Visit note: automation supplier, small-parts loading

The customer sells loading equipment to machine-tool builders, who bolt it into their own cells. They want a small floor-mounted six-axis industrial arm for feeding parts and dispensing. They expect to take 300 a year.

What they need:
- Payload 3 kg. Reach 677 mm from the waist axis to the wrist centre, since their cells are laid out for it.
- Load moments at the wrist of 5.4 N m about roll, 5.4 about bend and 2.9 about the tool axis.
- Repeatability ±0.05 mm.
- Speeds of at least 150 deg/s on the three main axes and 250 on the wrist axes.
- Travel of at least 150 degrees either way at the waist, 230 in all at the elbow, and 120 either way at the wrist bend.
- The arm reaches through a 180 mm round port, 250 mm deep, wrist straight, at any roll.
- No more than 35 kg, so that two people can set it in place.
- 200 V three-phase supply, with 700 W of rated motor power in all.
- Coolant mist, swarf and up to 40 °C. No cables or hoses outside the arm, where they catch on fixtures.
- ISO 10218-1. A runaway of any of the three main axes must be stopped by the arm itself.
- Their fitters change any drive on site with hand tools.

It must fit:
- Floor plate: four M8 on a 200 mm square.
- Tooling: ISO 9409-1-31.5-4-M5.
- Their cable sets: two MIL-DTL-5015 plugs, shell size 24, one for power and one for encoders. The controller stands in its own cabinet and is not ours to design.

Price: they will pay €7,500 an arm without controller.

Our side: we have turning, milling, grinding, sheet metal, welding, printing, painting and assembly. Outside we can call on foundries, die casters, forges, moulders, extruders, heat treaters, platers, and the usual drive, gear and bearing makers.

## Design

**What the reach does to the joints**

I start from the arm stretched out level. A 5.4 N m moment with 3 kg puts the load's centre 184 mm from the bend axis (5.4 / 29.4 N). I divide the reach into 150 mm from waist to shoulder, 260 to the elbow, and a forearm of 260 that lies 60 above the elbow axis: 150 + 260 + √(60² + 260²) = 677 mm.

The load then hangs 708 mm from the shoulder and needs 21 N m. I estimate 14 kg of arm beyond the shoulder, which adds about 39, so J2 must hold about 60 N m. The same sum at the elbow gives about 23. An upward acceleration of 1 g doubles both.

Repeatability settles the gearing. One arcminute of play at 677 mm is 0.2 mm, so planetary gearheads are out. I take strain wave units with built-in crossed roller bearings on all six axes.

| Axis | Motor, W | Ratio | Rated / peak, N m | Needed, N m |
|---|---|---|---|---|
| J1 | 200 | 120 | 54 / 160 | inertia only |
| J2 | 200 | 160 | 67 / 176 | 60 |
| J3 | 100 | 120 | 27 / 60 | 23 |
| J4 | 100 | 50, after a 24:40 belt | 8.7 / 34 | 5.4 |
| J5 | 50 | 80, after a 1:1 belt | 7.8 / 23 | 5.4 |
| J6 | 50 | 50 | 3.5 / 8.3 | 2.9 |

That is 700 W. J4 gets 100 W because its sealed hollow unit takes about 0.3 N m just to turn. Price decides J1 and J2: they share one motor, one reducer size and one adapter, although J1 lifts no weight.

**Two links, because the motors fill the middle**

At J2 and J3 the motor sits on the joint's axis, which is the cheapest drive, but it leaves no way through for cables. A single arm would need hollow reducers with the motors alongside, and so two more belts with their pulleys. I use two links instead. The drive link, on one side, carries both reducers and all the torque. The cable link, on the other, turns on two 6813 bearings and carries the harness under a cover.

The drive link is 31.5 mm thick and about 88 wide, with pockets in its inner face. I take its section modulus as roughly 20,000 mm³, so 176 N m gives 9 MPa. Stiffness and castability set its walls, not strength.

The port decides the forearm. It is 136 mm wide over its covers and 84 high, so its diagonal is 160 mm. The J4 motor would not fit beside the J5 motor in there, so it stands behind the elbow, offset from the roll axis, and drives by belt. The wrist's cables pass through the hollow reducer in a 16 mm liner. The J5 motor lies across the forearm: 87 mm of body and 25 of shaft fit between the covers.

J6 could be driven from the forearm through a second belt and bevel gears. But that adds a belt, its pulleys and a pair of bevels that must be shimmed to mesh, and the price speaks against them. I put the J6 motor in the wrist body, where it straddles the bend axis and adds little moment. The wrist's tail swings between the prongs, in a gap that is at least 78 mm wide and reaches 94 mm behind the bend axis.

**Getting eight leads past two joints**

Each motor has a power lead and an encoder lead. Round the waist they run in a rolling loop of 41 mm radius inside the base drum. Eight leads go on across J2 and J3. Run straight through J3, they would take 260 degrees of twist in the 51.5 mm between elbow housing and link cover. So at each joint they wind round a 28 mm spool in a pocket of the cable link, as a clock spring in two flat bands. They bend there to about 16 mm radius and do not twist. The pockets are 101 and 98 mm across, as large as the link's bosses allow.

**Stopping a runaway**

With 3 kg on the flange I estimate 40, 20 and 8 J at J1, J2 and J3, and size the stops for 25, 12 and 7 kN with the motors still pushing. Each strikes polyurethane pads 1 degree beyond its range, or 2 at J2, where the faces stay as cast. At J1 the pads lie between two steel fins. The fins are 8 mm thick and see about 500 MPa, which cast aluminium would not stand, so they are 42CrMo4, let into the castings. At J2, 12 kN at 78 mm is 936 N m, or at most about 47 MPa in the drive link. The lug that takes the blow is 22 mm wide and about 75 long: 12 kN × 12 mm over 22 × 75²/6 mm³ is 7 MPa, so it can be cast. At J3 a steel block on two M5 screws takes the blow: 7 kN over 2 × 14.2 mm² is 246 MPa in shear, which class 12.9 stands. Whether their threads in the cast link bear it is still to be worked out; if not, the block needs a seat let into the link.

**Making 300 a year**

The housings, links and covers are sand castings in A356. At this volume a die for each would not pay back, and milling from solid would turn most of the metal into chips. Iron has 2.7 times the density, and J2 has only 7 N m to spare. Sand casting asks for draft, cores that can be held, and 2 mm of stock on milled faces. Bores that must line up, such as the two reducer seats in the drive link, are cut in one set-up.

Adapters, seal holder and nose are turned 6061. Journals and tool flange are C45, ground where a bearing or a seal sits. Flat plates are laser-cut. The J4 motor's plate is bare 6061, 6 mm thick, and lies on two milled pads with heat-conducting paste. I estimate 1.3 W/K, so 19 W of loss warms it by 15 K. The two spools are printed in PA12, which needs no tool.

Motors, reducers, bearings, seals, belts and connectors are bought. No stock case fits the wrist, so its two reducers are stock gear sets housed to order.

**Putting it together and taking it apart**

The J1, J2 and J3 drives are built on the bench: adapter, seal, motor, key, reducer, with the motor tightened last. The J1 and J2 drives go into the turret and the J3 drive into the elbow. The wrist is built into the forearm. Then the turret goes on the base, followed by drive link, elbow, cable link and forearm. The harness is drawn in from the base, the wrist's part from the elbow, and the covers close on gasket.

The J1 motor draws out through a hatch in the hood, with its seal holder and wave generator. The J2 and J3 drives come out as cartridges, but only with the arm propped and the drive link off. The encoder battery has a second socket, so a new pack goes in before the old one comes out.

**Check against the brief**

- Payload and wrist moments: met on rated torque at all axes but J2 and J3, as the table shows. J2, the closest at 60 of 67 N m, and J3, at 23 of 27, rest on estimated masses, so they aren't shown yet. The load takes 21 N m at J2 and 13 at J3, which leaves 46 and 14 for the arm's own weight; that must be summed from the model's parts before release.
- Reach: met, 677 mm.
- Repeatability: to be tested.
- Speed: met for single moves, with 170 deg/s the slowest main axis and 300 the slowest wrist axis. The motors then turn at 3500 to 4600 rpm, and rated torque holds only to 3000. At that speed J2 gives 112 deg/s, J1 and J3 149, J4 216 and J5 225, so all axes but J6 outrun it at the speeds asked for. None can do so for long: J1's full 340 degrees take 2.3 s at 150 deg/s, and the other four take less. J2 can't be geared faster, since a ratio of 120 would leave it 54 of the 60 N m it needs, and a larger motor breaks the 700 W. Before motors are ordered, I ask the buyer for their loading cycle: whether the motors stay cool enough when such moves follow one another is still to be worked out from it.
- Travel: met, with ±170 at the waist, 260 at the elbow and ±135 at the bend.
- Port: met, 160 mm across and 289 mm from tool face to elbow seam.
- Mass: about 30 kg by estimate, to be weighed.
- Supply: met, 200 V and 700 W.
- Mist, swarf and 40 °C: to be tested. J1 to J3 and J6 have shaft seals and O-rings, J4 and J5 are sealed units, and the base lip runs in a greased groove.
- No outside cables: met for the arm's own leads. It has no air line or signal lead to the tool, so those of a gripper or dispenser must run outside: missed for them. Both must be led inside to ports on the wrist body before release, under a deeper link cover, since four leads and an earth wire already fill 20.5 of the 22 mm at J2's clock spring. The model still lacks both lines, their ports and the deeper cover. The 16 mm liner has room, as six lines of 4.5 mm lie within 13.5 mm, but drawing them in past the plugs is to be tried. The J6 motor fills its axis, so I ask the buyer whether short tails from those ports to the tool may stay outside.
- ISO 10218-1: J1 to J3 have hard stops, still to be proved by a blow. J4 to J6 are limited by the controller alone. The rest of the standard is to be assessed with the controller.
- Drive changes on site: possible with hand tools, but slow at J2 and J3. J1's motor comes out through the hatch, but its reducer needs the arm off the floor, since its screws are reached from below. To be tried.
- Foot, flange and connectors: met, with four M8 on a 200 mm square, four M5 on a 31.5 mm circle and two receptacles of shell size 24.
- Price: not costed. Bought parts, castings and our own hours must be added up against the €7,500 before release. Sand castings, the shared J1 and J2 drive parts and the in-line motors serve it.

Weak spots that stay open: no clock spring of this kind has been cycled yet, so the first harness goes on a rig. The forearm passes the cable link by an estimated 0.6 mm when a J3 pad is fully squeezed. Sand castings vary by more than that, so the scoop in the link's edge must be deepened or milled. The pads must be renewed after a blow. J4 and J5 are greased for life.

design.py (build123d, millimetres) builds the pieces and their assembly, and ends with product, the parts list, where each made piece names the folder of its shop programs. Part 1 of 4:

FILE: design.py
"""Six-axis industrial arm: 3 kg payload, 677 mm reach, twin-link lower arm, all drives and cables enclosed."""
import math
from collections import namedtuple
from functools import cache

from build123d import *


# ---------------------------------------------------------------- axes
shoulder_x, shoulder_z = 150, 300  # J2 from J1 and from the floor
arm_length = 260  # J2 to J3
roll_z = 60  # J4 above J3
forearm_length = 260  # J3 to the wrist centre, along J4
flange_x = 90  # wrist centre to the tool face
Axle = namedtuple("Axle", "pose low high speed")  # degrees from the upright, level, straight posture; degrees a second
J1, J2, J3 = Axle(14, -170, 170, 210), Axle(-18, -45, 150, 170), Axle(27, -70, 190, 225)
J4, J5, J6 = Axle(2, -180, 180, 300), Axle(-73, -135, 135, 300), Axle(0, -350, 350, 420)

# Each link's X points forward and its Y toward the drive link.
base_frame = Location()
turret_frame = Rot(0, 0, 180 + J1.pose)
arm_frame = turret_frame * Pos(shoulder_x, 0, shoulder_z) * Rot(0, J2.pose, 0)
elbow_frame = arm_frame * Pos(0, 0, arm_length) * Rot(0, -J3.pose, 0)
forearm_frame = elbow_frame * Pos(0, 0, roll_z) * Rot(J4.pose, 0, 0)
wrist_frame = forearm_frame * Pos(forearm_length, 0, 0) * Rot(0, -J5.pose, 0)
tool_frame = wrist_frame * Rot(J6.pose, 0, 0)
origin, shoulder, elbow, roll_axis, wrist = (0, 0), (shoulder_x, shoulder_z), (0, arm_length), (0, roll_z), (forearm_length, 0)

# ---------------------------------------------------------------- shop sizes
draft = 1.5  # of cast walls, degrees
lean = math.tan(math.radians(draft))
stock = 2  # on cast faces that are machined
slip = 0.04  # a pilot's diameter under its H7 bore
register = 0.01  # the same between a motor and its reducer, where pilots are gauged and paired: three in series leave 0.015 off centre for the coupling
lead, seal_lead = 0.5, math.tan(math.radians(20))  # lead-in chamfers; the slope of those that a seal slides over
edge_break = 0.3  # on the cut edges of the large castings that a hand meets; not drawn
drill_point = 140
Thread = namedtuple("Thread", "pitch clear head key counterbore")
metric = {2.5: Thread(0.45, 2.9, 4.5, 2, 5), 3: Thread(0.5, 3.4, 5.5, 2.5, 6.2), 4: Thread(0.7, 4.5, 7, 3, 8),
          5: Thread(0.8, 5.5, 8.5, 4, 9.5), 6: Thread(1, 6.6, 10, 5, 11), 8: Thread(1.25, 9, 13, 6, 15)}

# Machined features. way: where the face looks; at: its coordinate; spots: the other two coordinates.
Tapped = namedtuple("Tapped", "way at spots size depth runout", defaults=[3])  # runout: pitches that the drill goes deeper
Drilled = namedtuple("Drilled", "way at spots size depth sunk", defaults=[0])  # clearance for that screw; sunk: its counterbore
Reamed = namedtuple("Reamed", "way at spots d depth runout", defaults=[1])  # runout: how much deeper the drill goes
Bore = namedtuple("Bore", "way at spot d depth fit", defaults=[False])  # fit: H7, with a lead-in
Groove = namedtuple("Groove", "way at spot d width")  # for a circlip, in a bore
Pocket = namedtuple("Pocket", "way at spot length width corner depth")
Annulus = namedtuple("Annulus", "way at inner outer depth spot", defaults=[origin])  # between two radii
Sector = namedtuple("Sector", "radii middle half inset corner", defaults=[0, 0])  # of a ring, half degrees to each side; its ends are set in by inset
Mark = namedtuple("Mark", "way at spot")  # a notch in a rim; two of them line up across a joint at its zero
mark_d, mark_length = 3, 4


def ring(d, count, start=0.0, centre=origin):
    """Spots at even steps on a circle."""
    return [polar(d / 2, start + 360 * k / count, centre) for k in range(count)]


def polar(r, angle, centre=origin):
    return (centre[0] + r * math.cos(math.radians(angle)), centre[1] + r * math.sin(math.radians(angle)))


def four(u, v, centre=origin):
    """The corners of a rectangle, u and v to each side."""
    return [(centre[0] + a, centre[1] + b) for a, b in ((u, v), (-u, v), (-u, -v), (u, -v))]


def oblong(length, width, corner, spot=origin):
    return [(*c, corner) for c in four(length / 2, width / 2, spot)]


def facing(way, at=0.0, spot=origin):
    """The plane that looks along way ("+Y"), at that coordinate, with its origin on spot."""
    out, k = int(way[0] + "1"), "XYZ".index(way[1])
    return Plane((*spot[:k], at, *spot[k:]), x_dir=(1, 0, 0) if k else (0, out, 0), z_dir=[out * (i == k) for i in range(3)])


# ---------------------------------------------------------------- bought drives
Motor = namedtuple("Motor", "watts frame flange pilot circle screw angles shaft shaft_length key end_screw stator brake seal grams")
motor_200 = Motor(200, 60, 6.5, 50, 70, 5, (45, 135, 225, 315), 14, 30, 5, 5, 50, 27, 24, (620, 190, 260, 50))
motor_100 = Motor(100, 40, 5, 30, 46, 4, (135, 315), 8, 25, 3, 3, 52, 29, 18, (290, 70, 160, 30))
motor_50 = motor_100._replace(watts=50, stator=38, grams=(210, 50, 160, 30))
encoder_length, motor_pilot_length, key_from = 20, 2.5, 13
key_tight = 0.02  # the motors' keyways are P9; 40-frame servos have a 3 mm key on their 8 mm shaft
socket_height, socket_width, socket_aside = 9, 11, 6.5
shaft_seal_width = 5

# Hat-type strain wave units with a crossed roller bearing, from the hat's face toward the circular spline.
# Their faces are drilled and piloted to order, for the eight screws of each hub. Teeth, rollers, couplings and the units' own seals are left out
Hat = namedtuple("Hat", "size d circle screw outer race cup spline spline_circle spline_screw length motor grams")
hat_25 = Hat(25, 110, 102, 4, 18, 86, 62, 92, 82, 6, 33, motor_200, (150, 370, 290, 350, 150))
hat_20 = Hat(20, 90, 84, 3, 12, 70, 48, 74, 63, 5, 23, motor_100, (70, 170, 130, 130, 60))
hat_17 = Hat(17, 80, 74, 3, 15, 62, 42, 62, 54, 3, 30, None, (110, 170, 120, 170, 130))
hat_screws, hat_flange, dowel = 8, 2.5, 4
# The pilot centres a circular spline. Two dowels, pressed into the casting down to a step, stand in radial slots of the spline and only clock it
dowel_length, dowel_grip, dowel_position = 14, 8, 0.04
dowel_slot = (dowel + 0.6, dowel + 0.05, dowel_length - dowel_grip + 1)  # length, width, depth
hat_relief = 1  # each seat is sunk inside the clamped flange, so that the diaphragm flexes free
hollow_shaft, hollow_bore, hollow_length, hollow_flat = 25, 19, 51, 0.5
# Cup-type units, from the seat of the flange toward the output. No stock case fits the wrist, so their maker houses stock gear sets to order:
# for J5 the flat size 17 (60 across, 12.5 long), for J6 the size 11 (40 across, 26 long with its hub), whose case's flange is the collar on the nose.
Cup = namedtuple("Cup", "size body flange flange_z spots screw back teeth race ring cup hub face hub_spots hub_screw hub_thread grams")
cup_17 = Cup(17, 50, 62, (-8, 0), ring(55, 6, 30), 3, -8, (-5, 0), (8.5, 16), 50, 43, 32, 18, ring(23, 6), 4, 9, (170, 70, 95, 45))
cup_11 = Cup(11, 40, 62, (0, 9), ring(55, 8, 22.5), 2.5, -12, (-11, -6), (9, 14), 34, 28, 24, 16, ring(14, 4, 45), 3, 6, (125, 15, 40, 20))
cup_bore, input_shaft_length = 6.6, 18.5
ratios = {"Waist": 120, "Shoulder": 160, "Elbow": 120, "Roll": 50, "Bend": 80, "Tool": 50}

# Motor adapters of J1 to J3, from the reducer's seat
Adapter = namedtuple("Adapter", "hat d spigot disc rim o_ring holder")
adapter_25, adapter_20 = Adapter(hat_25, 114, 88, 4, 3, 90, True), Adapter(hat_20, 112, 68, 3, 1.5, 73, False)
adapter_floor, adapter_play = 11, 0.1
Cord = namedtuple("Cord", "d width depth")  # of an O-ring, and its groove
thick_cord, thin_cord = Cord(2, 2.7, 1.5), Cord(1, 1.4, 0.75)
# The large adapter's shaft seal sits in a holder that is wider than the wave generator, so that motor, holder and wave generator draw out as one.
# The holder's conical lip lies in the cone that leads its O-ring into the adapter.
holder_d, holder_lip, holder_cone, holder_o_ring, holder_groove_z = 60.5, 62, 2.5, 57, -5.5

# Hollow journals and thin ball bearings on the side that carries the cables
# Their circlips are snap rings of even section without eyes, so that the one on the journal turns 3 mm or more inside the one in the bore.
Circlip = namedtuple("Circlip", "thickness band groove")
Journal = namedtuple("Journal", "bearing seat outer width collar collar_length bore circle screw sunk clip bore_clip tip spool", defaults=[False])
link_journal = Journal("6813", 65, 85, 10, 70, 7, 40, 51, 4, 7.2, Circlip(1.5, 2.3, 63.8), Circlip(2, 2.8, 86.6), 3, True)
wrist_journal = Journal("6809", 45, 58, 7, 49, 6, 24, 37, 2.5, 2.7, Circlip(1.5, 2.3, 43.8), Circlip(1.5, 2.3, 59.2), 2.5)
mouth_d, mouth_radius = 38, 4  # the cables' way from a link journal into its housing is cored, and rounded where they bend into it
journal_pilot, clip_play, seat_tight = 2, 0.15, 0.01  # the inner rings sit on k5 seats, the outer rings slide into H7 bores
# A spool is screwed into a recess of each link journal. The leads pass on either side of its ribs, are tied to it, and wind on its core
spool_d, spool_bore, spool_flange, spool_recess, spool_play, spool_gap = 28, 22, 60, 3, 0.5, 1.5  # play: on the diameters; gap: at the core's ends
spool_rib, spool_rib_angle, spool_half, spool_tie, spool_tie_z = 10, 115, 75, (37, 39.4, 4.8), 3.5  # the ribs stand that many degrees on from the leads
spool_spots, spool_screw = ring(50.5, 2), 3

# S3M timing belts, 6 wide, on stock pulleys
belt_pitch, belt_width, belt_back, pitch_line = 3, 6, 1.2, 0.38
small_teeth, large_teeth, pulley_width, pulley_flange, groove_width, groove_depth = 24, 40, 10, 1.6, 2, 1.2
roll_belt, bend_belt = 171, 342
pulley_set_screw = 3


def belt_centres(length, z1, z2):
    free, step = length - belt_pitch * (z1 + z2) / 2, belt_pitch * (z2 - z1) / math.pi
    return (free + math.sqrt(free ** 2 - 2 * step ** 2)) / 4


def pulley_radius(teeth):
    return teeth * belt_pitch / math.tau - pitch_line


def motor_spots(m, centre=origin):
    return [polar(m.circle / 2, a, centre) for a in m.angles]


def hat_spots(d, centre=origin):
    return ring(d, hat_screws, 180 / hat_screws, centre)


def diaphragm_radius(h):
    return h.race / 2 + 0.5


def journal_length(j):
    return j.collar_length + j.width + j.clip.thickness + j.tip


Hub = namedtuple("Hub", "pilot screws dowels plugs")


def hub(hat, inside, outside, face, spot, pilot_depth, web, plug_circle):
    """The seat of a circular spline in a casting: pilot, screws, two dowels, and the grease inlet and outlet."""
    out = int(outside[0] + "1")
    back = face + out * web
    return Hub(Bore(inside, face - out * pilot_depth, spot, hat.spline, pilot_depth, True),
               Drilled(outside, back, hat_spots(hat.spline_circle, spot), hat.spline_screw, web + 1, hat.spline_screw + 0.5),
               Reamed(inside, face, ring(hat.spline_circle, 2, 0, spot), dowel, dowel_grip, web - dowel_grip + 1),
               Tapped(outside, back, ring(plug_circle, 2, 45, spot), plug_size, web + 2.5))


def journal_seat(j, at, spot):
    """Where a journal is screwed to a housing: its pilot and its screws."""
    return [Bore("-Y", at, spot, j.collar, journal_pilot, True), Tapped("-Y", at + journal_pilot, ring(j.circle, 4, 45, spot), j.screw, 2 * j.screw + 4)]


def bearing_y(j, housing):
    return housing + journal_pilot - j.collar_length


def bearing_seat(j, housing, spot, mouth, through=5):
    """The bore for the outer ring, its lip, and the groove for its circlip."""
    lip, groove = bearing_y(j, housing), j.bore_clip.thickness + clip_play
    return [Bore("-Y", mouth, spot, j.outer, lip - mouth, True), Bore("-Y", lip, spot, j.outer - 5, through),
            Groove("-Y", lip - j.width - groove, spot, j.bore_clip.groove, groove)]


plug_size, plug_length = 8, 8
cover_screw = 4

# Hard stops of J1 to J3: a polyurethane pad, free to bulge and open to the hand, is struck just beyond each end of the range. It is renewed after a blow.
# A runaway with 3 kg brings 40, 20 and 8 J, rotors included; with the motors still pushing, the stops are sized for 25, 12 and 7 kN.
Pad = namedtuple("Pad", "width height thickness")
shoulder_pad, small_pad = Pad(16, 18, 22), Pad(10, 10, 12)
overrun, cast_overrun = 1, 2  # degrees from the end of a range to the pad; more at J2, where both faces are left as cast
# J1's block and dog are each a fin on a foot that is let into its casting. way: where the fin points; seat, foot, tip: levels.
Tee = namedtuple("Tee", "way seat foot tip corners spots screw")
fin_thickness, fin_root, stop_corner, stop_play = 8, 2, 6.5, 0.1

# Screwed saddles, each with a cable tie round the harness
Clip = namedtuple("Clip", "bore reach spread square", defaults=[0, False])  # spread: between two leads that lie side by side
sleeve_d, sleeve_bore = 24, 22  # the guard round the J1 loop
sleeve_clip, large_clip, small_clip, flat_clip, clip_tab, tie_size = Clip(sleeve_d, 16), Clip(20, 14), Clip(12, 11), Clip(5, 12, 5), 6, 5
# The wrist's leads are broken in the elbow by two latching in-line connectors, which lie side by side in one saddle
coupler_size, coupler_length, coupler_socket, coupler_nose = (10, 20), 24, 16, 6
coupler_clip = Clip(coupler_size[1], 16, square=True)


def clip_height(c):
    """From the saddle's seat to the middle of the harness."""
    return c.bore / 2 + 1


# ---------------------------------------------------------------- base
foot_half, foot_height, foot_corner, anchor_half, anchor_size, anchor_length = 112, 11, 9, 100, 8, 20
drum_radius, drum_top, base_wall = 109, 125, 6
box_x, box_half, box_top, box_blend = -184, 85, 108, 70
skirt_z = 122
# The drum ends in a milled lip that runs in a grease-packed groove of the skirt
lip_radii, lip_gap = (101.5, 104.5), 1
lip_height = drum_top - skirt_z + lip_gap
lip_cuts = [Annulus("+Z", drum_top, lip_radii[0] - 12, lip_radii[0], lip_height), Annulus("+Z", drum_top, lip_radii[1], lip_radii[1] + 12, lip_height)]
lip_groove = Annulus("-Z", skirt_z, lip_radii[0] - lip_gap, lip_radii[1] + lip_gap, lip_height)
waist_seat = skirt_z - adapter_25.disc
post_top, post_radius, post_web = waist_seat - hat_25.length, 54, 15
base_hub = hub(hat_25, "+Z", "-Z", post_top, origin, 3, post_web, 54)
plate_half, plate_z, plate_thickness = 82, (2, 106), 2
plate_spots = four(75, 45, (0, 54))
# J1's stop block; its foot lies below the top of the box, to leave the pad room
stop_length, stop_width, stop_centre = 47, 48, (-133, 0)
stop_block = Tee("+Z", box_top - 10, box_top - 2, skirt_z - 1, oblong(stop_length, stop_width, stop_corner, stop_centre), four(13, 15, stop_centre), 6)
stop_pocket = Pocket("+Z", box_top, stop_centre, stop_length + stop_play, stop_width + stop_play, stop_corner, box_top - stop_block.seat)
stop_mark, stop_boss = Mark("+Z", stop_block.tip, (-126, 0)), 22
# J1's grease inlet and outlet are piped through a window in the post to two plugs in the box's far side, which also has a drain
port_y, pipe_d, pipe_z, pipe_y, fitting_length = 69, 6, 11, (24.5, 17.5), 18
grease_ports = Tapped("+Y", box_half, [(-120, 19), (-138, 19)], plug_size, box_half - port_y + 3)
drain = Drilled("+Y", box_half, [(-165, 9.5)], 4, base_wall + 2)
anchors = Drilled("+Z", foot_height + 1, four(anchor_half, anchor_half), anchor_size, foot_height + 2, 1.5)
earth_x, earth_spot = box_x + 22, (70, 70)
connector_z = 31
base_clip_z = connector_z - clip_height(sleeve_clip)
base_clip_screw = Drilled("-Z", 0, [(-110, -sleeve_clip.reach)], tie_size, base_clip_z + 1, 6)
base_cuts = [*base_hub, anchors, base_clip_screw, Reamed("-Z", 0, [(80, -98), (-80, 98)], 6, foot_height + 1),
             *lip_cuts, grease_ports, drain, stop_pocket, Tapped("+Z", stop_block.seat, stop_block.spots, stop_block.screw, 14), Tapped("-X", box_x, plate_spots, cover_screw, 10),
             Bore("-X", earth_x - stock, earth_spot, 12, stock), Tapped("-X", earth_x, [earth_spot], 4, 10)]

# MIL-DTL-5015 box receptacles, shell size 24
connector_spots, connector_flange, connector_holes, connector_thread = [(-41, connector_z), (41, connector_z)], 44.5, 34.9, 38.1
connector_back, connector_front, connector_plate, connector_cutout = 15, 18, 3, 37
cap_d, cap_start, cap_end, cap_wall, lug_length, rivet_d = 42, 7, 26, 3, 11, 3
connector_screws = [s for c in connector_spots for s in four(connector_holes / 2, connector_holes / 2, c)]
# Carrier, battery and board behind the connector plate
carrier_half, carrier_z, carrier_thickness = 64, (8.5, 98), 4
board_size, board_corner, board_thickness, board_spot = (56, 36), 2, 1.6, (-30, 78)
board_holes, board_hole, board_standoff, standoff_d = (24, 14), 3.2, 8, 4.2
battery_pins, spare_pins, backup_pins = [[(x, y), (x, y - 2.5)] for x, y in ((16, 4), (6, 4), (-16, 1))]  # JST XH, plus first
battery_spot, battery_size, battery_holes, battery_tab = (30, 78), (56, 17, 17), 13, 2.5

# ---------------------------------------------------------------- turret
skirt_radius, skirt_top, turret_wall = 124, 134, 6
hood_half, hood_back, hood_edge, hood_slope, hood_z = 65, -95, 13, 20, 300  # the roof passes hood_z over J1
neck_x, neck_bottom, neck_z, neck_edge, neck_slope = 127, 142, 206, 24, 40
dome_radius, dome_z, dome_blend, skirt_blend = 100, 152, 8, 4
barrel_radius, band_radius, band_y = 58.5, 67.5, 46
turret_near, turret_far = 69, -66
pad_x, pad_z, pad_y, tie_span, tie_boss = -66, 195, 68, 44, 55
harness_spot, harness_hole, turret_harness_y = (-65, 40), 32, -45
# J1's dog is let into the skirt at the rear, under a boss. A wedge of sheet is glued to either side of its fin, and lands flat on the block's
dog_x, dog_half, dog_boss = (-154, -128, -109), 26, ((141, 32), (154, 23))  # the boss's two steps: top, half width
dog_side = [(dog_x[2], dog_half, stop_corner), (dog_x[1] - 1, dog_half, 3), (dog_x[0], 8, 3)]
stop_dog = Tee("-Z", skirt_z + 13, skirt_z + 3, box_top + 1.5, dog_side + [(x, -y, r) for x, y, r in dog_side[::-1]], ring(31, 2, 90, (-119.5, 0)), 8)
dog_pocket = Pocket("-Z", skirt_z, (dog_x[2] - 16, 0), 32 + stop_play, 2 * dog_half + stop_play, stop_corner, stop_dog.seat - skirt_z)
wedge_x, wedge_height, wedge_angle = (-153, -111), 12, math.radians(180 - J1.high - overrun)
# J2's stop lies beside its reducer's crossed roller bearing: a lug on the drive link meets a pad on either end of a rib on the turret
shoulder_lug = Sector((65, 87), 79, 37, shoulder_pad.thickness / 2)
shoulder_rib = shoulder_lug._replace(middle=shoulder_lug.middle + 180 - (J2.low + J2.high) / 2, half=180 - shoulder_lug.half - (J2.high - J2.low) / 2 - cast_overrun)
rib_y, buffer_y, buffer_radius, guard_room = (60, 87.5), 77.5, 78, band_radius + 2
shoulder_mark, end_wall = 130, 11  # degrees round the band; the barrel's far end
roof = Plane((0, 0, hood_z), x_dir=(*polar(1, hood_slope)[:1], 0, polar(1, hood_slope)[1]), z_dir=(-polar(1, hood_slope)[1], 0, polar(1, hood_slope)[0]))
hatch_spot, hatch_size, hatch_corner, hatch_thickness, hatch_rim = (0, 0), (130, 94), 12, 3, 12
hatch_spots = four(hatch_size[0] / 2 - 10, hatch_size[1] / 2 - 6, hatch_spot) + [(0, hatch_size[1] / 2 - 6), (0, 6 - hatch_size[1] / 2)]
hatch_floor, jack_spot = -hatch_thickness - 0.5, (22, hatch_size[1] / 2 - 6)  # a raised screw jacks the hatch off its gasket
roof_cuts = [Pocket("+Z", 0, hatch_spot, hatch_size[0] + 1, hatch_size[1] + 1, hatch_corner, -hatch_floor), Tapped("+Z", hatch_floor, hatch_spots, 3, 11)]
pad_screws = Drilled("+Y", pad_y, [(pad_x, pad_z + k * tie_span / 2) for k in (1, -1)], tie_size, pad_y - tie_boss + 1)
dog_angles = (0, 19, 50, 82, 114, 146, -19, -50, -82, -114, -146)  # holes in the skirt for limit switch dogs
switch_dog_holes = Tapped("-Z", skirt_z, [polar(117, a) for a in dog_angles], 3, 13)
turret_cuts = [Bore("-Z", skirt_z, origin, adapter_25.spigot, 16, True), Tapped("-Z", skirt_z, hat_spots(hat_25.circle), hat_25.screw, 14),
               Bore("-Z", skirt_z, harness_spot, harness_hole, 16, True), lip_groove, dog_pocket, Tapped("-Z", stop_dog.seat, stop_dog.spots, stop_dog.screw, 14, 1.6),
               switch_dog_holes, Mark("-Z", skirt_z, (skirt_radius, 0)), Mark("+Y", turret_near, polar(band_radius, shoulder_mark, shoulder)),
               Bore("+Y", turret_near, shoulder, adapter_25.spigot, 16, True), Tapped("+Y", turret_near, hat_spots(hat_25.circle, shoulder), hat_25.screw, 11),
               pad_screws, *journal_seat(link_journal, turret_far, shoulder), Annulus("+Y", rib_y[1], guard_room - 10, guard_room, rib_y[1] - turret_near, shoulder)]
shoulder_seat = turret_near + adapter_25.disc

# ---------------------------------------------------------------- elbow housing
elbow_near, elbow_far, elbow_radius, elbow_flange, elbow_wall = 84, -56, 55, 59, 5
elbow_half, elbow_z, elbow_corner, elbow_back, elbow_nose, nose_radius, elbow_blend = 55, (21, 122), 13, -92, 60, 54, 6
elbow_seat = elbow_near + adapter_20.disc
# J3's stop: a block on the drive link meets a pad on either end of the lug.
elbow_stop, elbow_stop_height = Sector((61, 74), -53, 25, small_pad.thickness, 1), 11
lug_radii, lug_y = (elbow_flange + 1, 72), (77, 88)
lug_angles = (elbow_stop.middle + elbow_stop.half - J3.low + overrun, 360 + elbow_stop.middle - elbow_stop.half - J3.high - overrun)
elbow_mark, roll_mark = 200, 135  # degrees round the barrel's far end and round the nose
root_x, root_pilot = elbow_nose + 1, 3
roll_seat = root_x + root_pilot
bulkhead = (27, roll_seat - hat_17.length + 2)
roll_angle = 48
roll_motor_spot = polar(belt_centres(roll_belt, small_teeth, large_teeth), roll_angle)
# The J4 motor's aluminium plate lies on two milled pads, on heat-conducting paste: about 1.3 W/K into the housing, or 15 K at its full loss
roll_pads = [oblong(40, 13, 4, (-16, 97.5)), oblong(22, 29, 4, (42, 52.5))]
roll_pad_x, roll_pad_thread, roll_plate_thickness, roll_plate_screw = 4, 12, 6, 5
roll_plate_spots, roll_motor_x = [(-10, 37), (-22, 37), (37, -13), (37, 0)], roll_pad_x - roll_plate_thickness
roll_pad_seats = [Pocket("-X", roll_pad_x - stock, spot, length, width, 10.5, stock) for spot, length, width in (((-16, 93.5), 58, 22), ((37, 53), 22, 46))]
roll_pad_holes = Drilled("+X", bulkhead[1] + 2, [(y, roll_z + z) for y, z in roll_plate_spots], roll_plate_screw, bulkhead[1] + 2 - roll_pad_x - roll_pad_thread)
roll_plate_edge, roll_jack_length = -42, 14
roll_jack = Tapped("-Y", elbow_far, [(roll_motor_x + roll_plate_thickness / 2, roll_z + 37)], 4, 8)  # a set screw pushes the J4 motor's plate, to tension the belt
elbow_cover_spots = [(0, 110), (-20, 32), (20, 32)]
elbow_cover_half, elbow_cover_z, elbow_cover_depth = 52, (25, 117), 37
vent_spot, vent_z = (20, 40), 120  # a screw closes this port into the motor bay
# Saddles on the far wall hold all eight leads as they leave J3, then the wrist's connectors, then its four leads ahead of J4's twist
elbow_harness_y, coupler_x, clip_web = -35, -44, 4
elbow_clips = {large_clip: -21, coupler_clip: coupler_x - coupler_socket / 2, small_clip: -83}
elbow_clip_y = {c: elbow_harness_y - clip_height(c) for c in elbow_clips}
elbow_clip_screws = {c: Drilled("-Y", elbow_far, [(x, roll_z + c.reach)], tie_size, elbow_clip_y[c] - elbow_far + 1, elbow_clip_y[c] - elbow_far - clip_web) for c, x in elbow_clips.items()}
roll_screws = Drilled("+X", bulkhead[1] - 2, hat_spots(hat_17.spline_circle, roll_axis), hat_17.spline_screw, 10)
elbow_cuts = [Bore("+Y", elbow_near, origin, adapter_20.spigot, 14, True), Tapped("+Y", elbow_near, hat_spots(hat_20.circle), hat_20.screw, 9),
              *journal_seat(link_journal, elbow_far, origin), *elbow_clip_screws.values(), roll_jack,
              *roll_pad_seats, roll_pad_holes, Tapped("+X", roll_pad_x + roll_pad_thread, roll_pad_holes.spots, roll_plate_screw, roll_pad_thread + stock + 1.7, 0),
              Mark("-Y", elbow_far, polar(elbow_radius, elbow_mark)), Mark("+X", elbow_nose, polar(nose_radius, roll_mark, roll_axis)),
              Bore("+X", bulkhead[1], roll_axis, hat_17.spline, 2, True), Bore("+X", bulkhead[1] - 2, roll_axis, 44, 10), roll_screws,
              *[Bore("-X", bulkhead[0] - stock, spot, 9, stock) for spot in roll_screws.spots], Tapped("-X", elbow_back, elbow_cover_spots, cover_screw, 10),
              Bore("+Z", vent_z + 3, vent_spot, 11, 3), Tapped("+Z", vent_z, [vent_spot], 5, 10)]

# ---------------------------------------------------------------- lower arm
drive_y, drive_boss_y, drive_radii, drive_bar, drive_edge = (89.5, 121), 81, (66.5, 56.5), (-27, 61), 15
guard_radius, guard_bore, guard_gap = 67.5, 115, 0.7
guard_spots = [polar(62, a) for a in (0, -72, -144, 144)]
shoulder_output, elbow_output = shoulder_seat + hat_25.length, elbow_seat + hat_20.length
shoulder_hub = hub(hat_25, "-Y", "+Y", shoulder_output, origin, 8, drive_y[1] - shoulder_output, 54)
elbow_hub = hub(hat_20, "-Y", "+Y", elbow_output, elbow, 6, drive_y[1] - elbow_output, 39)
guard_notch, guard_seat = 10, drive_y[1] - 10  # the counterbores open into the rounded edge
guard_screws = Drilled("+Y", guard_seat, guard_spots, 4, guard_seat - drive_boss_y + 1)
shoulder_lug_y = 2 * buffer_y - rib_y[1]
elbow_stop_spots = [polar(67, elbow_stop.middle + a, elbow) for a in (8, -8)]
elbow_stop_holes = Drilled("+Z", elbow_stop_height, [(x, z - arm_length) for x, z in elbow_stop_spots], 5, elbow_stop_height + 1, 5.5)
drive_link_cuts = [*shoulder_hub, *elbow_hub, *[Bore("+Y", drive_y[1], spot, guard_notch, drive_y[1] - guard_seat) for spot in guard_spots], guard_screws,
                   Tapped("-Y", drive_y[0], elbow_stop_spots, elbow_stop_holes.size, 13), Annulus("-Y", shoulder_lug_y, guard_bore / 2 - 4, guard_room, drive_boss_y - shoulder_lug_y)]

cable_y, cable_radii, cable_bar, cable_wall, cable_cover_depth = (-67, -101), (55, 53.5), (-5, 59), 5.5, 10
# A scoop in the front inner edge lets the fork's covers pass at any roll, until J3's pad is squeezed; it is two flats and a round
scoop_spot, scoop_slope, scoop_ramps, scoop_radius = (35, 195), 30, (8, 35), 10  # its valley starts on the inner face and falls forward; the ramps run down and up the link
link_cover_spots = [polar(50, a) for a in (-5, -120, 135)] + [polar(49, a, elbow) for a in (30, 150)] + [(52, 150), (0, 150)]
tie_y, bar_y, tie_centre, tie_angle = -85, -80, (22.5, 209), 17  # the seats of the saddles and of the tie bar
screw_boss = 2.5  # raised under the three screws that stand proud
tie_screws = Drilled("+Y", cable_y[0] + screw_boss, ring(tie_span, 2, tie_angle, tie_centre), tie_size, cable_y[0] + screw_boss - tie_y + 1, 0.5)
lower_clip_screw, clip_screw = tie_screws._replace(spots=[(7, 64)]), Drilled("+Y", cable_y[0], [(23, 133)], tie_size, cable_y[0] - tie_y + 1, 5)
link_earth_spot, link_earth_y = (12, 174), tie_y + 1
bearing_mouths = [y + journal_pilot - journal_length(link_journal) for y in (turret_far, elbow_far)]
bearing_ways = [Bore("-Y", cable_y[1], spot, link_journal.outer + 3.5, y - cable_y[1]) for spot, y in zip((origin, elbow), bearing_mouths)]  # past the bosses of the cover's screws
cable_link_cuts = [*bearing_ways, *bearing_seat(link_journal, turret_far, origin, bearing_mouths[0]), *bearing_seat(link_journal, elbow_far, elbow, bearing_mouths[1]),
                   Tapped("-Y", cable_y[1], link_cover_spots, cover_screw, 10), tie_screws, lower_clip_screw, clip_screw,
                   Bore("-Y", tie_y, link_earth_spot, 14, link_earth_y - tie_y), Tapped("-Y", link_earth_y, [link_earth_spot], 4, 10), Mark("+Y", elbow_far - 1, polar(cable_radii[1] - 1.5, elbow_mark, elbow))]
tie_bar_size = (tie_span + 10, 10, 5)  # the harness is tied to the bars in link and turret; the ties are left out
harness_y = tie_y - clip_height(large_clip)
harness_x = [screw.spots[0][0] + large_clip.reach for screw in (lower_clip_screw, clip_screw)]
# The harness crosses J2 and J3 as a clock spring in a pocket of the cable link, so that it bends and doesn't twist
# hand: the way it winds outward; pitch: of the leads in a band; gap: between the bands; slack: how far they stand off the spool in this pose; end: where the link holds them.
Coil = namedtuple("Coil", "body axle spot floor radius hand pitch gap slack end")
coil_wall, coil_boss, coil_corner = 4.5, 12, 4
shoulder_coil = Coil("turret", J2, origin, bearing_mouths[0], cable_radii[0] - coil_wall, 1, 4.5, 4, 3.5, (harness_x[0], 58))
elbow_coil = Coil("elbow", J3, elbow, bearing_mouths[1], cable_radii[1] - coil_wall, -1, 7.4, 2.7, 12, (harness_x[1], 218))

# ---------------------------------------------------------------- forearm
fork_back, fork_half, fork_height, fork_radius, fork_gap, crotch_x = 72, 55, 42, 38.5, 39, 166
root_radius, cone_end, fork_wall, fork_cover_depth = 53.5, 140, 5.5, 13
fork_cover_spots = [(79, 35.5), (79, -35.5), (182, 34.5), (182, -34.5), (forearm_length + 34.5, 0)]
wrist_half, fork_relief = 38, 0.5  # the prongs are milled to fork_gap beside the wrist, and cast further apart behind it
bend_zero = polar(33.5, 135)  # a 4 mm pin goes through the prong into the wrist at J5's zero
bend_seat, bend_motor_y = 45, 38.5
bend_motor_spot = (forearm_length - belt_centres(bend_belt, small_teeth, small_teeth), 0)
bend_plate_size, bend_plate_thickness, bend_plate_spots, slot_travel = (44, 66), 4, four(12, 28), 4
tube_d, tube_bore, tube_flange, tube_length = 18, 16, (34, 2), 60
bend_pilot = Bore("+Y", bend_seat, wrist, cup_17.body, 11, True)
forearm_harness_x = 92
forearm_clip_x = forearm_harness_x - clip_height(small_clip)
forearm_clip_screw = Drilled("-X", roll_seat, [(-25, -small_clip.reach)], tie_size, forearm_clip_x - roll_seat + 1, 7)
forearm_cuts = [Bore("-X", root_x, origin, hat_17.d, root_pilot, True), Bore("-X", roll_seat, origin, tube_flange[0] + 0.2, tube_flange[1]),
                Annulus("-X", roll_seat, tube_flange[0] / 2 + 2, diaphragm_radius(hat_17), hat_relief), Tapped("-X", roll_seat, hat_spots(hat_17.circle), hat_17.screw, 9),
                forearm_clip_screw, Bore("+Y", fork_half, wrist, cup_17.flange + 0.6, fork_half - bend_seat), bend_pilot,
                Tapped("+Y", bend_seat, [(forearm_length + x, z) for x, z in cup_17.spots], cup_17.screw, 9.5),
                Pocket("+Y", fork_half, bend_motor_spot, bend_plate_size[0] + 12, bend_plate_size[1] + 2, 6.5, fork_half - bend_motor_y),
                Tapped("+Y", bend_motor_y, [(bend_motor_spot[0] + x, z) for x, z in bend_plate_spots], 4, 9),
                Tapped("+Y", fork_half, fork_cover_spots, cover_screw, 9.5), Tapped("-Y", -fork_half, fork_cover_spots, cover_screw, 9.5),
                *bearing_seat(wrist_journal, -wrist_half, wrist, -fork_half, 7), Mark("-X", root_x, polar(root_radius, roll_mark)),
                Reamed("-Y", -fork_half, [(forearm_length + bend_zero[0], bend_zero[1])], dowel, fork_half - fork_gap + 1)]

# ---------------------------------------------------------------- wrist
wrist_rows = [(-58, 35, 32, 39), (-30, 35.5, 36, 41), (0, 35.5, 39, 42), (22, 34, 39.5, 42), (42, 31, 39, 41)]  # x, half width, top, bottom
wrist_back, wrist_front, wrist_boss, wrist_wall, wrist_cover_depth = wrist_rows[0][0], wrist_rows[-1][0], 37, 4.5, 22
wrist_cover_spots = four(28, 24, (0, -3.5))
bend_output, bend_web = bend_seat - cup_17.face, 4
nose_spots, nose_spigot, tool_motor_x, tool_seat = four(21, 32), 54, 32, 55
bend_screws = Drilled("+Y", bend_output, cup_17.hub_spots, cup_17.hub_screw, bend_web + 3)
wrist_harness_y = -24.5
wrist_clip_y = wrist_harness_y - clip_height(flat_clip)
wrist_clip_screw = Drilled("-Y", -36, [(-45, -flat_clip.reach)], tie_size, 9, 4)
wrist_cuts = [Bore("+Y", wrist_half, origin, cup_17.body + 2, wrist_half - bend_output - 1.5), Bore("+Y", bend_output + 1.5, origin, cup_17.hub, 1.5, True), bend_screws,
              *journal_seat(wrist_journal, -wrist_half, origin), Bore("-Y", journal_pilot - wrist_half, origin, 32, 10), wrist_clip_screw, Reamed("-Y", -wrist_half, [bend_zero], dowel, 4),
              Bore("-Y", bend_output - bend_web - stock, origin, 31.6, stock),
              Bore("+X", wrist_front, origin, nose_spigot, 12, True), Tapped("+X", wrist_front, nose_spots, 4, 10),
              Tapped("-X", wrist_back, wrist_cover_spots, cover_screw, 9)]
nose_flange, nose_ears, collar_radius = 4, (53, 75, 6), cup_11.flange / 2
cap_radius, cap_step, cap_front, cap_nose, cap_spots, tool_seal = 25, 74, 87, 21.5, ring(41.6, 6, 30), (26, 34, 4)
# O-rings shut J6's grease in: under and over the reducer's flange, and outside and inside the screws in its hub
nose_o_ring, cap_o_ring, hub_o_rings = 43, 35, (19, 6.5)
# ISO 9409-1-31.5-4-M5; its holes are blind, so that no tool screw reaches the cap
tool_d, tool_circle, tool_screw, tool_pin, tool_recess, tool_plate, tool_recess_depth, tool_thread = 40, 31.5, 5, 5, 20, 11, 8.2, 8
tool_mark = 240  # degrees round flange and cap
tool_output, land_lead = tool_seat + cup_11.face, 1.5  # the seal's lip runs on a hardened and ground land, 1.5 beyond its lead-in


# ---------------------------------------------------------------- modelling helpers
def chamfered(corners):
    """The corners with each negative third number worked out as a chamfer of that size."""
    out = []
    for before, c, after in zip(corners[-1:] + corners[:-1], corners, corners[1:] + corners[:1]):
        if len(c) > 2 and c[2] < 0:
            out += [tuple(Vector(c[:2]) - (Vector(n[:2]) - Vector(c[:2])).normalized() * c[2])[:2] for n in (before, after)]
        else:
            out.append(c)
    return out


def outline(corners, plane=Plane.XY):
    """A face through corners (u, v); a third number rounds the corner, or chamfers it if negative."""
    corners = chamfered(corners)
    with BuildSketch() as sketch:
        Polygon(*[c[:2] for c in corners], align=None)
        for c in corners:
            if len(c) > 2:
                fillet(sketch.vertices().sort_by_distance((*c[:2], 0))[0], c[2])
    face = sketch.sketch.face()
    return plane * (face if face.normal_at().Z > 0 else -face)


def spun(profile, plane=Plane.XY):
    """A profile (radius, height) revolved about the plane's normal."""
    return plane * Solid.revolve(outline(profile, Plane.XZ), 360, Axis.Z)


def turn(profile, plane=Plane.XY, mode=Mode.ADD):
    revolve(plane * outline(profile, Plane.XZ), Axis(plane.origin, plane.z_dir), mode=mode)


def peg(way, at, spot, d, length, edge=0.0, slope=draft):
    """A drafted boss, d across at its root."""
    tip = (d / 2 - length * math.tan(math.radians(slope)), length)
    return spun([(0, 0), (d / 2, 0), (*tip, edge) if edge else tip, (0, length)], facing(way, at, spot))


def slab(face, depth, edge, slope=draft, both=False):
    """A drafted extrusion, with the edges of its end rounded."""
    with BuildPart() as part:
        extrude(face, depth, taper=slope, both=both)
        levels = part.edges().group_by(Axis(face.center(), face.normal_at()))
        if edge:
            fillet(levels[-1] + levels[0] if both else levels[-1], edge)
    return part.part.solid()


def blend(a, b, radius, above=-math.inf):
    """Two bodies in one, with a fillet where they meet."""
    both = a.fuse(b)
    return both.fillet(radius, [e for e in new_edges(a, b, combined=both) if e.center().Z > above])


def sector(s, centre=origin, more=0.0):
    """The face of a Sector, grown by more all round."""
    arcs = [[polar(r, s.middle + k * (s.half - math.degrees(math.asin((s.inset - more) / r))), centre) for k in (-1, 0, 1)] for r in (s.radii[0] - more, s.radii[1] + more)]
    with BuildSketch() as sketch:
        with BuildLine():
            for arc in arcs:
                ThreePointArc(*arc)
            for k in (0, 2):
                Line(arcs[0][k], arcs[1][k])
        make_face()
        if s.corner:
            fillet(sketch.vertices(), s.corner)
    face = sketch.sketch.face()
    return face if face.normal_at().Z > 0 else -face


def stop_rib(shape, centre, root, tip):
    """A drafted Sector that stands along Y, and has its size at the middle of the J2 pads."""
    rib = Solid.extrude(facing("-Y", root) * sector(shape, centre, abs(buffer_y - root) * lean), (0, tip - root, 0))
    rib = rib.draft(rib.faces().filter_by(Plane.XZ, reverse=True), facing("+Y" if tip > root else "-Y", root), draft)
    return rib.fillet(1, rib.edges().filter_by_position(Axis.Y, tip - 0.1, tip + 0.1))


def cable_mouth(at, spot):
    r, wide = mouth_d / 2, mouth_d / 2 + mouth_radius + 0.5
    return spun([(0, 0), (r, 0), (r, end_wall, mouth_radius), (wide, end_wall), (wide, end_wall + 1), (0, end_wall + 1)], facing("+Y", at, spot))


def drilled_depth(f):
    """How deep the full diameter of the drill goes."""
    return f.depth + (f.runout * metric[f.size].pitch if isinstance(f, Tapped) else f.runout if isinstance(f, Reamed) else 0)


def cutters(f):
    """What a machined feature takes away."""
    def hole(*steps):
        r, z = steps[-1]
        walls = [p for (r, z), top in zip(steps, [0] + [z for _, z in steps]) for p in ((r, -top), (r, -z))]
        shape = spun([(0, 0), *walls, (0, -z - r / math.tan(math.radians(drill_point / 2)))])
        return [facing(f.way, f.at, spot) * shape for spot in f.spots]

    if isinstance(f, Tapped):
        return hole((f.size / 2, f.depth), ((f.size - metric[f.size].pitch) / 2, drilled_depth(f)))
    if isinstance(f, Drilled):
        return hole(*[(metric[f.size].counterbore / 2, f.sunk)] * bool(f.sunk), (metric[f.size].clear / 2, f.depth))
    if isinstance(f, Reamed):
        return hole((f.d / 2, f.depth), (f.d / 2 - 0.1, drilled_depth(f)))
    if isinstance(f, Annulus):
        return [spun([(f.inner, 0), (f.outer, 0), (f.outer, -f.depth), (f.inner, -f.depth)], facing(f.way, f.at, f.spot))]
    plane = facing(f.way, f.at, f.spot)
    if isinstance(f, Mark):
        return [plane * Cylinder(mark_d / 2, mark_length, align=(Align.CENTER, Align.CENTER, Align.MAX), mode=Mode.PRIVATE)]
    if isinstance(f, Pocket):
        return [Solid.extrude(outline(oblong(f.length, f.width, f.corner), plane), plane.z_dir * -f.depth)]
    depth = f.width if isinstance(f, Groove) else f.depth
    mouth = [(f.d / 2 + lead, 0), (f.d / 2, -lead)] if isinstance(f, Bore) and f.fit else [(f.d / 2, 0)]
    return [spun([(0, 0), *mouth, (f.d / 2, -depth), (0, -depth)], plane)]


def machine(features, plane=Plane.XY):
    for f in features:
        add([plane * c for c in cutters(f)], mode=Mode.SUBTRACT)


# ---------------------------------------------------------------- castings: skin less room, then machined
def base_plan(inset=0.0):
    """The drum with the connector box blended into it."""
    with BuildSketch() as plan:
        Circle(drum_radius - inset)
        Rectangle(inset - box_x + 10 * bool(inset), 2 * (box_half - inset), align=(Align.MAX, Align.CENTER))
        fillet(plan.vertices().filter_by_position(Axis.X, box_x + 10, 0), box_blend + inset)
    return plan.sketch.face()


def collar(radius, foot, low, high):
    """The drum's wall where it rises above the box."""
    return peg("+Z", low, origin, 2 * (radius - (low - foot) * math.tan(math.radians(1))), high - low, slope=1)


@cache
def base_skin():
    with BuildPart() as part:
        add(blend(slab(base_plan(), box_top, 0, 1), slab(outline(oblong(2 * foot_half, 2 * foot_half, foot_corner)), foot_height, 1.5, 3), 1.5, 1))
        add(collar(drum_radius, 0, box_top, drum_top))
        split(bisect_by=Plane.YZ.offset(box_x + 2))
        extrude(part.faces().sort_by(Axis.X)[0], 2)
    return part.part


@cache
def base_room():
    """The box and the ring-shaped chamber in which the harness rolls round J1."""
    with BuildPart() as part:
        extrude(Pos(0, 0, base_wall + 1) * base_plan(base_wall), box_top - 2 * base_wall - 1, taper=1)
        add(collar(drum_radius - base_wall - 0.5, base_wall + 1, box_top - base_wall, drum_top + 5))
        turn([(0, 0), (post_radius + 12, 0), (post_radius + 12, base_wall), (post_radius + 1.5, base_wall + 1.5, 5), (post_radius - 1, post_top + 3), (0, post_top + 3)], mode=Mode.SUBTRACT)
        for y, z in plate_spots:
            add(slab(outline(oblong(26, 26, 6, (y + math.copysign(7, y), z + math.copysign(7, z - box_top / 2))), Plane.YZ.offset(box_x - 20)), 38, 4, 0), mode=Mode.SUBTRACT)
        add(slab(outline(oblong(26, 16, 7, (earth_spot[0] + 5, earth_spot[1])), Plane.YZ.offset(earth_x - stock)), 18, 4, 0), mode=Mode.SUBTRACT)
        add(slab(outline(oblong(stop_length + 12, stop_width + 12, 10, stop_centre), facing("-Z", box_top)), stop_boss, 3), mode=Mode.SUBTRACT)
        add(slab(outline(oblong(38, 36, 8, (-129, 11)), facing("-Y", box_half)), box_half - port_y, 1, 0), mode=Mode.SUBTRACT)
        add(Solid.extrude(outline(oblong(20, 10, 3, (sum(pipe_y) / 2, base_wall + 6)), Plane.YZ.offset(-70)), (40, 0, 0)).cut(post_hollow()))
        add(peg("+Z", 0, base_clip_screw.spots[0], 14, base_clip_z, 1.5), mode=Mode.SUBTRACT)
    return part.part


def post_hollow():
    return peg("+Z", 0, origin, 2 * post_radius - 9, post_top - post_web, 2, 1)


def make_base():
    with BuildPart() as part:
        add(base_skin())
        add([base_room(), post_hollow()], mode=Mode.SUBTRACT)
        machine(base_cuts)
    return part.part


def roof_z(x, below=0.0):
    return hood_z + x * math.tan(math.radians(hood_slope)) - below / math.cos(math.radians(hood_slope))


def hood(inset=0.0):
    """The hood over the J1 motor, and the neck that carries the barrel forward."""
    top, back, front, half, low = 2 * inset, hood_back + inset, neck_x - inset, hood_half - inset, neck_bottom + inset
    chin = polar(90, neck_slope, (front, neck_z + inset / 2))
    with BuildPart() as part:
        add(slab(outline([(back, 100), (40, 100), (40, 250), (150, 280), (130, roof_z(130, top)), (back, roof_z(back, top), 20 - inset)], Plane.XZ), half, hood_edge - inset, both=True))
        add(slab(outline([(-20, low, 28), (front, low, 30 - inset), (front, neck_z + inset / 2, 20 + inset), (*chin, 28), (150, 325, 28), (-20, 268, 28)], Plane.XZ), half, neck_edge - inset, both=True))
    return part.part.solid()


def dome(inset=0.0):
    """The shoulder on which the hood stands."""
    return spun([(0, 105), (dome_radius + 1 - inset, 105), (dome_radius - 1 - inset, dome_z - inset / 2, 26 - inset), (40, 196 - 1.25 * inset), (0, 196 - 1.25 * inset)])

@cache
def turret_skin():
    skirt = spun([(0, skirt_z), (skirt_radius, skirt_z), (skirt_radius, skirt_top - 1.5, 3), (90, skirt_top + 1), (0, skirt_top + 1)])
    with BuildPart() as part:
        add(blend(blend(hood(), dome(), dome_blend, 106).split(Plane.XY.offset(skirt_z + 3)), skirt, skirt_blend))
        turn([(0, turret_far), (barrel_radius + turret_far * lean, turret_far), (barrel_radius, 0), (barrel_radius - 1, band_y - 3, 5), (band_radius + 0.5, band_y + 2, 4), (band_radius, turret_near), (0, turret_near)], facing("+Y", 0, shoulder))
        for top, half in dog_boss:
            add(slab(outline([(dog_x[1], skirt_z + 3), (hood_back + 5, skirt_z + 3), (hood_back + 5, top), (dog_x[1], top, 6)], Plane.XZ), half, 4, both=True))
        add(stop_rib(shoulder_rib, shoulder, *rib_y))
        add(slab(outline(oblong(tie_span + 22, 23, 7), Plane((pad_x, hood_half - 1, pad_z), x_dir=(0, 0, 1), z_dir=(0, 1, 0))), pad_y - hood_half + 1, 2.5, 25))
    return part.part


@cache
def turret_room():
    with BuildPart() as part:
        add([hood(turret_wall), dome(turret_wall)])
        add(peg("+Y", turret_far + end_wall, shoulder, 2 * (barrel_radius - turret_wall - 1), turret_near - turret_far - 24, 4, 0))
        split(bisect_by=Plane.XY.offset(skirt_top))
        for way, at, thick in (("-Y", turret_near, 13), ("+Y", turret_far, end_wall)):
            add(peg(way, at, shoulder, 2 * barrel_radius, thick, 3), mode=Mode.SUBTRACT)
        add(cable_mouth(turret_far, shoulder))
        add([peg("-Y", hood_half, spot, 14, hood_half - tie_boss, 1.5) for spot in pad_screws.spots], mode=Mode.SUBTRACT)
        extrude(outline(oblong(hatch_size[0] - 2 * hatch_rim, hatch_size[1] - 2 * hatch_rim, hatch_corner, hatch_spot), roof.offset(-20)), 25)
    return part.part


def make_turret():
    with BuildPart() as part:
        add(turret_skin())
        add(turret_room(), mode=Mode.SUBTRACT)
        machine(turret_cuts)
        machine(roof_cuts, roof)
    return part.part


def link_outline(radii, bar, blends, inset=0.0):
    """Two bosses and a bar that is set forward, so that the arm can lean back; its front edge runs into the elbow's boss."""
    (low, high), (back, front) = [r - inset for r in radii], (bar[0] + inset, bar[1] - inset)
    foot = Vector(front, 60)
    top = polar(high, math.degrees(math.atan2(foot.Y - arm_length, foot.X) + math.acos(high / (foot - Vector(elbow)).length)), elbow)
    below = foot + (foot - Vector(top)) * 0.25
    if front > low:
        below = Vector(polar(low, math.degrees(math.atan2(foot.Y, foot.X) - math.acos(low / foot.length))))
    with BuildSketch() as sketch:
        Circle(low)
        with Locations(elbow):
            Circle(high)
        Polygon((back, 0), tuple(below)[:2], *[tuple(foot)[:2]] * (front > low), top, (back, arm_length), align=None)
        for z, r in zip((low, arm_length - high), blends):
            fillet(sketch.vertices().sort_by_distance((back, z, 0))[0], r + inset)
        fillet(sketch.vertices().sort_by_distance(foot if front > low else (front, 20, 0))[0], 300 - inset if front > low else 60)
    return sketch.sketch.face()


def drive_link_outline():
    return link_outline(drive_radii, drive_bar, (70, 40))


@cache
def drive_link_skin():
    with BuildPart() as part:
        add(slab(-(facing("-Y", drive_y[0]) * drive_link_outline()), drive_y[1] - drive_y[0], drive_edge))
        add(peg("-Y", drive_y[0], origin, 2 * drive_radii[0], drive_y[0] - drive_boss_y))
        add(stop_rib(shoulder_lug, origin, drive_y[0], shoulder_lug_y))
    return part.part


@cache
def drive_link_room():
    """The recesses over the two reducers, and two pockets with a rib between them."""
    with BuildPart() as part:
        add(peg("+Y", drive_boss_y, origin, hat_25.d + 5, shoulder_hub.pilot.at - drive_boss_y, 2))
        add(peg("+Y", drive_y[0], elbow, hat_20.d + 5, elbow_hub.pilot.at - drive_y[0], 2))
        for low, high in ((94, 136), (142, 184)):
            add(slab(-outline(oblong(67, high - low, 12, (15.5, (low + high) / 2)), facing("-Y", drive_y[0])), drive_y[1] - drive_y[0] - 7, 8, 3))
    return part.part


def make_drive_link():
    with BuildPart() as part:
        add(drive_link_skin())
        add(drive_link_room(), mode=Mode.SUBTRACT)
        machine(drive_link_cuts)
    return part.part


def cable_link_outline(inset=0.0):
    return link_outline(cable_radii, cable_bar, (25, 36), inset)


def scoop(more=0.0):
    """The room that the fork sweeps in the cable link's edge; more: the wall behind it."""
    valley = Plane((scoop_spot[0], cable_y[0], scoop_spot[1]), x_dir=(0, 0, 1), z_dir=(*polar(1, -scoop_slope), 0))
    down, up = polar(120, 180 + scoop_ramps[0]), polar(40, -scoop_ramps[1])
    with BuildPart() as part:
        with BuildSketch(valley):
            add(outline([down, (*origin, scoop_radius), up]))
            if more:
                offset(amount=more)
        extrude(amount=40, both=True)
    return part.part


@cache
def cable_link_skin():
    with BuildPart() as part:
        add(slab(-(facing("-Y", cable_y[1]) * cable_link_outline()), cable_y[0] - cable_y[1], 0))
        add(scoop(), mode=Mode.SUBTRACT)
        fillet(part.edges().filter_by_position(Axis.Y, tie_y + 2, cable_y[0] + 1), 2)
        add(peg("+Y", cable_y[0] - 3, elbow, 2 * cable_radii[1] - 2.4, elbow_far - cable_y[0] + 2, 1.5))
        add([peg("+Y", cable_y[0], spot, d, screw_boss, 0.5, 10) for screw, d in ((tie_screws, 15), (lower_clip_screw, 13)) for spot in screw.spots])
    return part.part


def coil_pocket(c):
    """The room of a clock spring, between the bosses of the cover's screws, and its neck into the channel."""
    back, front = cable_bar[0] + cable_wall, cable_bar[1] - cable_wall
    neck = [(back, 20), (front - 4, 8), (front - 2, 66), (back, 66)] if c is shoulder_coil else [(back + 2, 185), (20, 185), (front - 2.5, 213), (front - 5, 260), (-8, 235), (-5, 198)]
    with BuildSketch() as sketch:
        with Locations(c.spot):
            Circle(c.radius)
        Polygon(*neck, align=None)
        with Locations(*link_cover_spots):
            Circle(coil_boss / 2, mode=Mode.SUBTRACT)
        fillet(sketch.vertices(), coil_corner)
    return sketch.sketch.face()


@cache
def cable_link_room():
    """The channel for the harness, with the bosses for its clamps and the cover's screws."""
    back, front, depth = cable_bar[0] + cable_wall, cable_bar[1] - cable_wall, cable_y[0] - cable_y[1] - cable_wall
    rim = facing("-Y", cable_y[1])
    with BuildPart() as part:
        add(slab(-outline([(back, 51, 8), (front - 2, 30, 8), (front, 70, 40), (front - 4, 228, 6), (28, 209, 20), (back - 2, 204, 4), (back, 190, 20)], rim), depth, 0))
        add(scoop(cable_wall), mode=Mode.SUBTRACT)
        fillet(part.edges().filter_by_position(Axis.Y, tie_y, cable_y[0]), 3)
        add([slab(-(rim * coil_pocket(c)), c.floor - cable_y[1], 1.5) for c in (shoulder_coil, elbow_coil)])
        add([peg("-Y", cable_y[0], spot, 13, cable_y[0] - bar_y, 1) for spot in tie_screws.spots], mode=Mode.SUBTRACT)
        add([peg("-Y", cable_y[0], spot, 13, cable_y[0] - tie_y, 1) for spot in (*lower_clip_screw.spots, *clip_screw.spots, link_earth_spot)], mode=Mode.SUBTRACT)
        add([peg("-Y", cable_y[0], spot, 11.6, cable_y[0] - cable_y[1] + 4) for spot in link_cover_spots[-2:]], mode=Mode.SUBTRACT)
    return part.part


def make_cable_link():
    with BuildPart() as part:
        add(cable_link_skin())
        add(cable_link_room(), mode=Mode.SUBTRACT)
        machine(cable_link_cuts)
    return part.part


def elbow_section(x, half, bottom, top, upper, lower):
    return outline([(half, bottom, lower), (half, top, upper), (-half, top, upper), (-half, bottom, lower)], Plane.YZ.offset(x))


def elbow_body():
    """The box over the J4 motor, drawn out into the round nose."""
    bottom, top = elbow_z
    nose = lambda x, r, more: elbow_section(x, r, roll_z - r - more, roll_z + r + more / 4, r - 0.5 - 3 * more, r - 0.5 - more)
    with BuildPart() as part:
        extrude(-elbow_section(0, elbow_half + 0.5, bottom, top, elbow_corner, elbow_corner), -elbow_back, taper=1)
        loft([elbow_section(0, elbow_half + 0.5, -40, top, elbow_corner, 30), elbow_section(14, elbow_half + 0.25, -36, top - 0.3, elbow_corner, 32),
              elbow_section(27, elbow_half, -28, top - 1, elbow_corner + 2, 38), nose(40, nose_radius + 0.7, 9), nose(50, nose_radius + 0.3, 2.2), nose(elbow_nose, nose_radius, 0)])
    return part.part.solid()


@cache
def elbow_skin():
    with BuildPart() as part:
        add(blend(elbow_body(), peg("+Y", -elbow_near, origin, 2 * elbow_radius, 2 * elbow_near, slope=0), elbow_blend))
        split(bisect_by=Plane.XZ.offset(-elbow_far), keep=Keep.BOTTOM)
        turn([(0, elbow_near - 19), (elbow_radius - 1, elbow_near - 19), (elbow_flange, elbow_near - 11, 6), (elbow_flange, elbow_near), (0, elbow_near)], facing("+Y"))
        lug = outline([(50, elbow_near), (lug_radii[0], elbow_near), (lug_radii[0], lug_y[1]), (lug_radii[1], lug_y[1]), (lug_radii[1], lug_y[0], 1), (50, lug_y[0] - 7)])
        revolve(lug.rotate(Axis.Y, -lug_angles[1]), Axis.Y, lug_angles[1] - lug_angles[0])
    return part.part


@cache
def elbow_room():
    bottom, top = elbow_z
    with BuildPart() as part:
        add(peg("+Y", elbow_far + end_wall, origin, 2 * (elbow_radius - elbow_wall - 0.5), elbow_near - elbow_far - 23, 4, 0))
        add(slab(outline(oblong(80, 130, 4, (bulkhead[0] + 40, 70)), facing("-Y", 60)), 120, 0, 0), mode=Mode.SUBTRACT)
        extrude(elbow_section(bulkhead[0] - stock, elbow_half - elbow_wall + 0.3, bottom + elbow_wall, top - elbow_wall - 0.7, 8, 8), -(bulkhead[0] - stock - elbow_back + 10), taper=0.7)
        add(peg("+Y", elbow_far, origin, 76, end_wall, 2), mode=Mode.SUBTRACT)
        add(cable_mouth(elbow_far, origin))
        add(peg("-Z", vent_z, vent_spot, 13, 7, 1.5), mode=Mode.SUBTRACT)
        add([peg("+Y", elbow_far, s.spots[0], 17, elbow_clip_y[c] - elbow_far, 1.5) for c, s in elbow_clip_screws.items()], mode=Mode.SUBTRACT)
        add([slab(outline(pad, Plane.YZ.offset(roll_pad_x - stock)), bulkhead[0] - roll_pad_x + 1, 0, -1) for pad in roll_pads], mode=Mode.SUBTRACT)
        for y, z in elbow_cover_spots:
            add(slab(outline(oblong(11, 22, 5, (y, z + math.copysign(6, z - roll_z))), Plane.YZ.offset(elbow_back - 20)), 38, 3, 0), mode=Mode.SUBTRACT)
    return part.part


def elbow_nose_room():
    return peg("-X", elbow_nose + 5, roll_axis, 2 * nose_radius - 14, elbow_nose + 5 - bulkhead[1], 3)


def make_elbow():
    with BuildPart() as part:
        add(elbow_skin())
        add([elbow_room(), elbow_nose_room()], mode=Mode.SUBTRACT)
        machine(elbow_cuts)
    return part.part


def fork_outline(inset=0.0):
    """The side of the forearm, which its covers share."""
    back, height, r = fork_back + inset, fork_height - inset, fork_radius - inset
    corner = Vector(back + 1, height) - Vector(wrist)
    touch = polar(r, math.degrees(math.atan2(corner.Y, corner.X) - math.acos(r / corner.length)), wrist)
    with BuildSketch() as sketch:
        with BuildLine():
            Polyline(touch, (back + 1, height), (back, 0), (back + 1, -height), (touch[0], -touch[1]))
            ThreePointArc(touch, (forearm_length + r, 0), (touch[0], -touch[1]))
        make_face()
        fillet(sketch.vertices().sort_by(Axis.X)[1:3], 9 - inset)
        fillet(sketch.vertices().sort_by(Axis.X)[0], 100)
    face = sketch.sketch.face()
    return face if face.normal_at().Z > 0 else -face
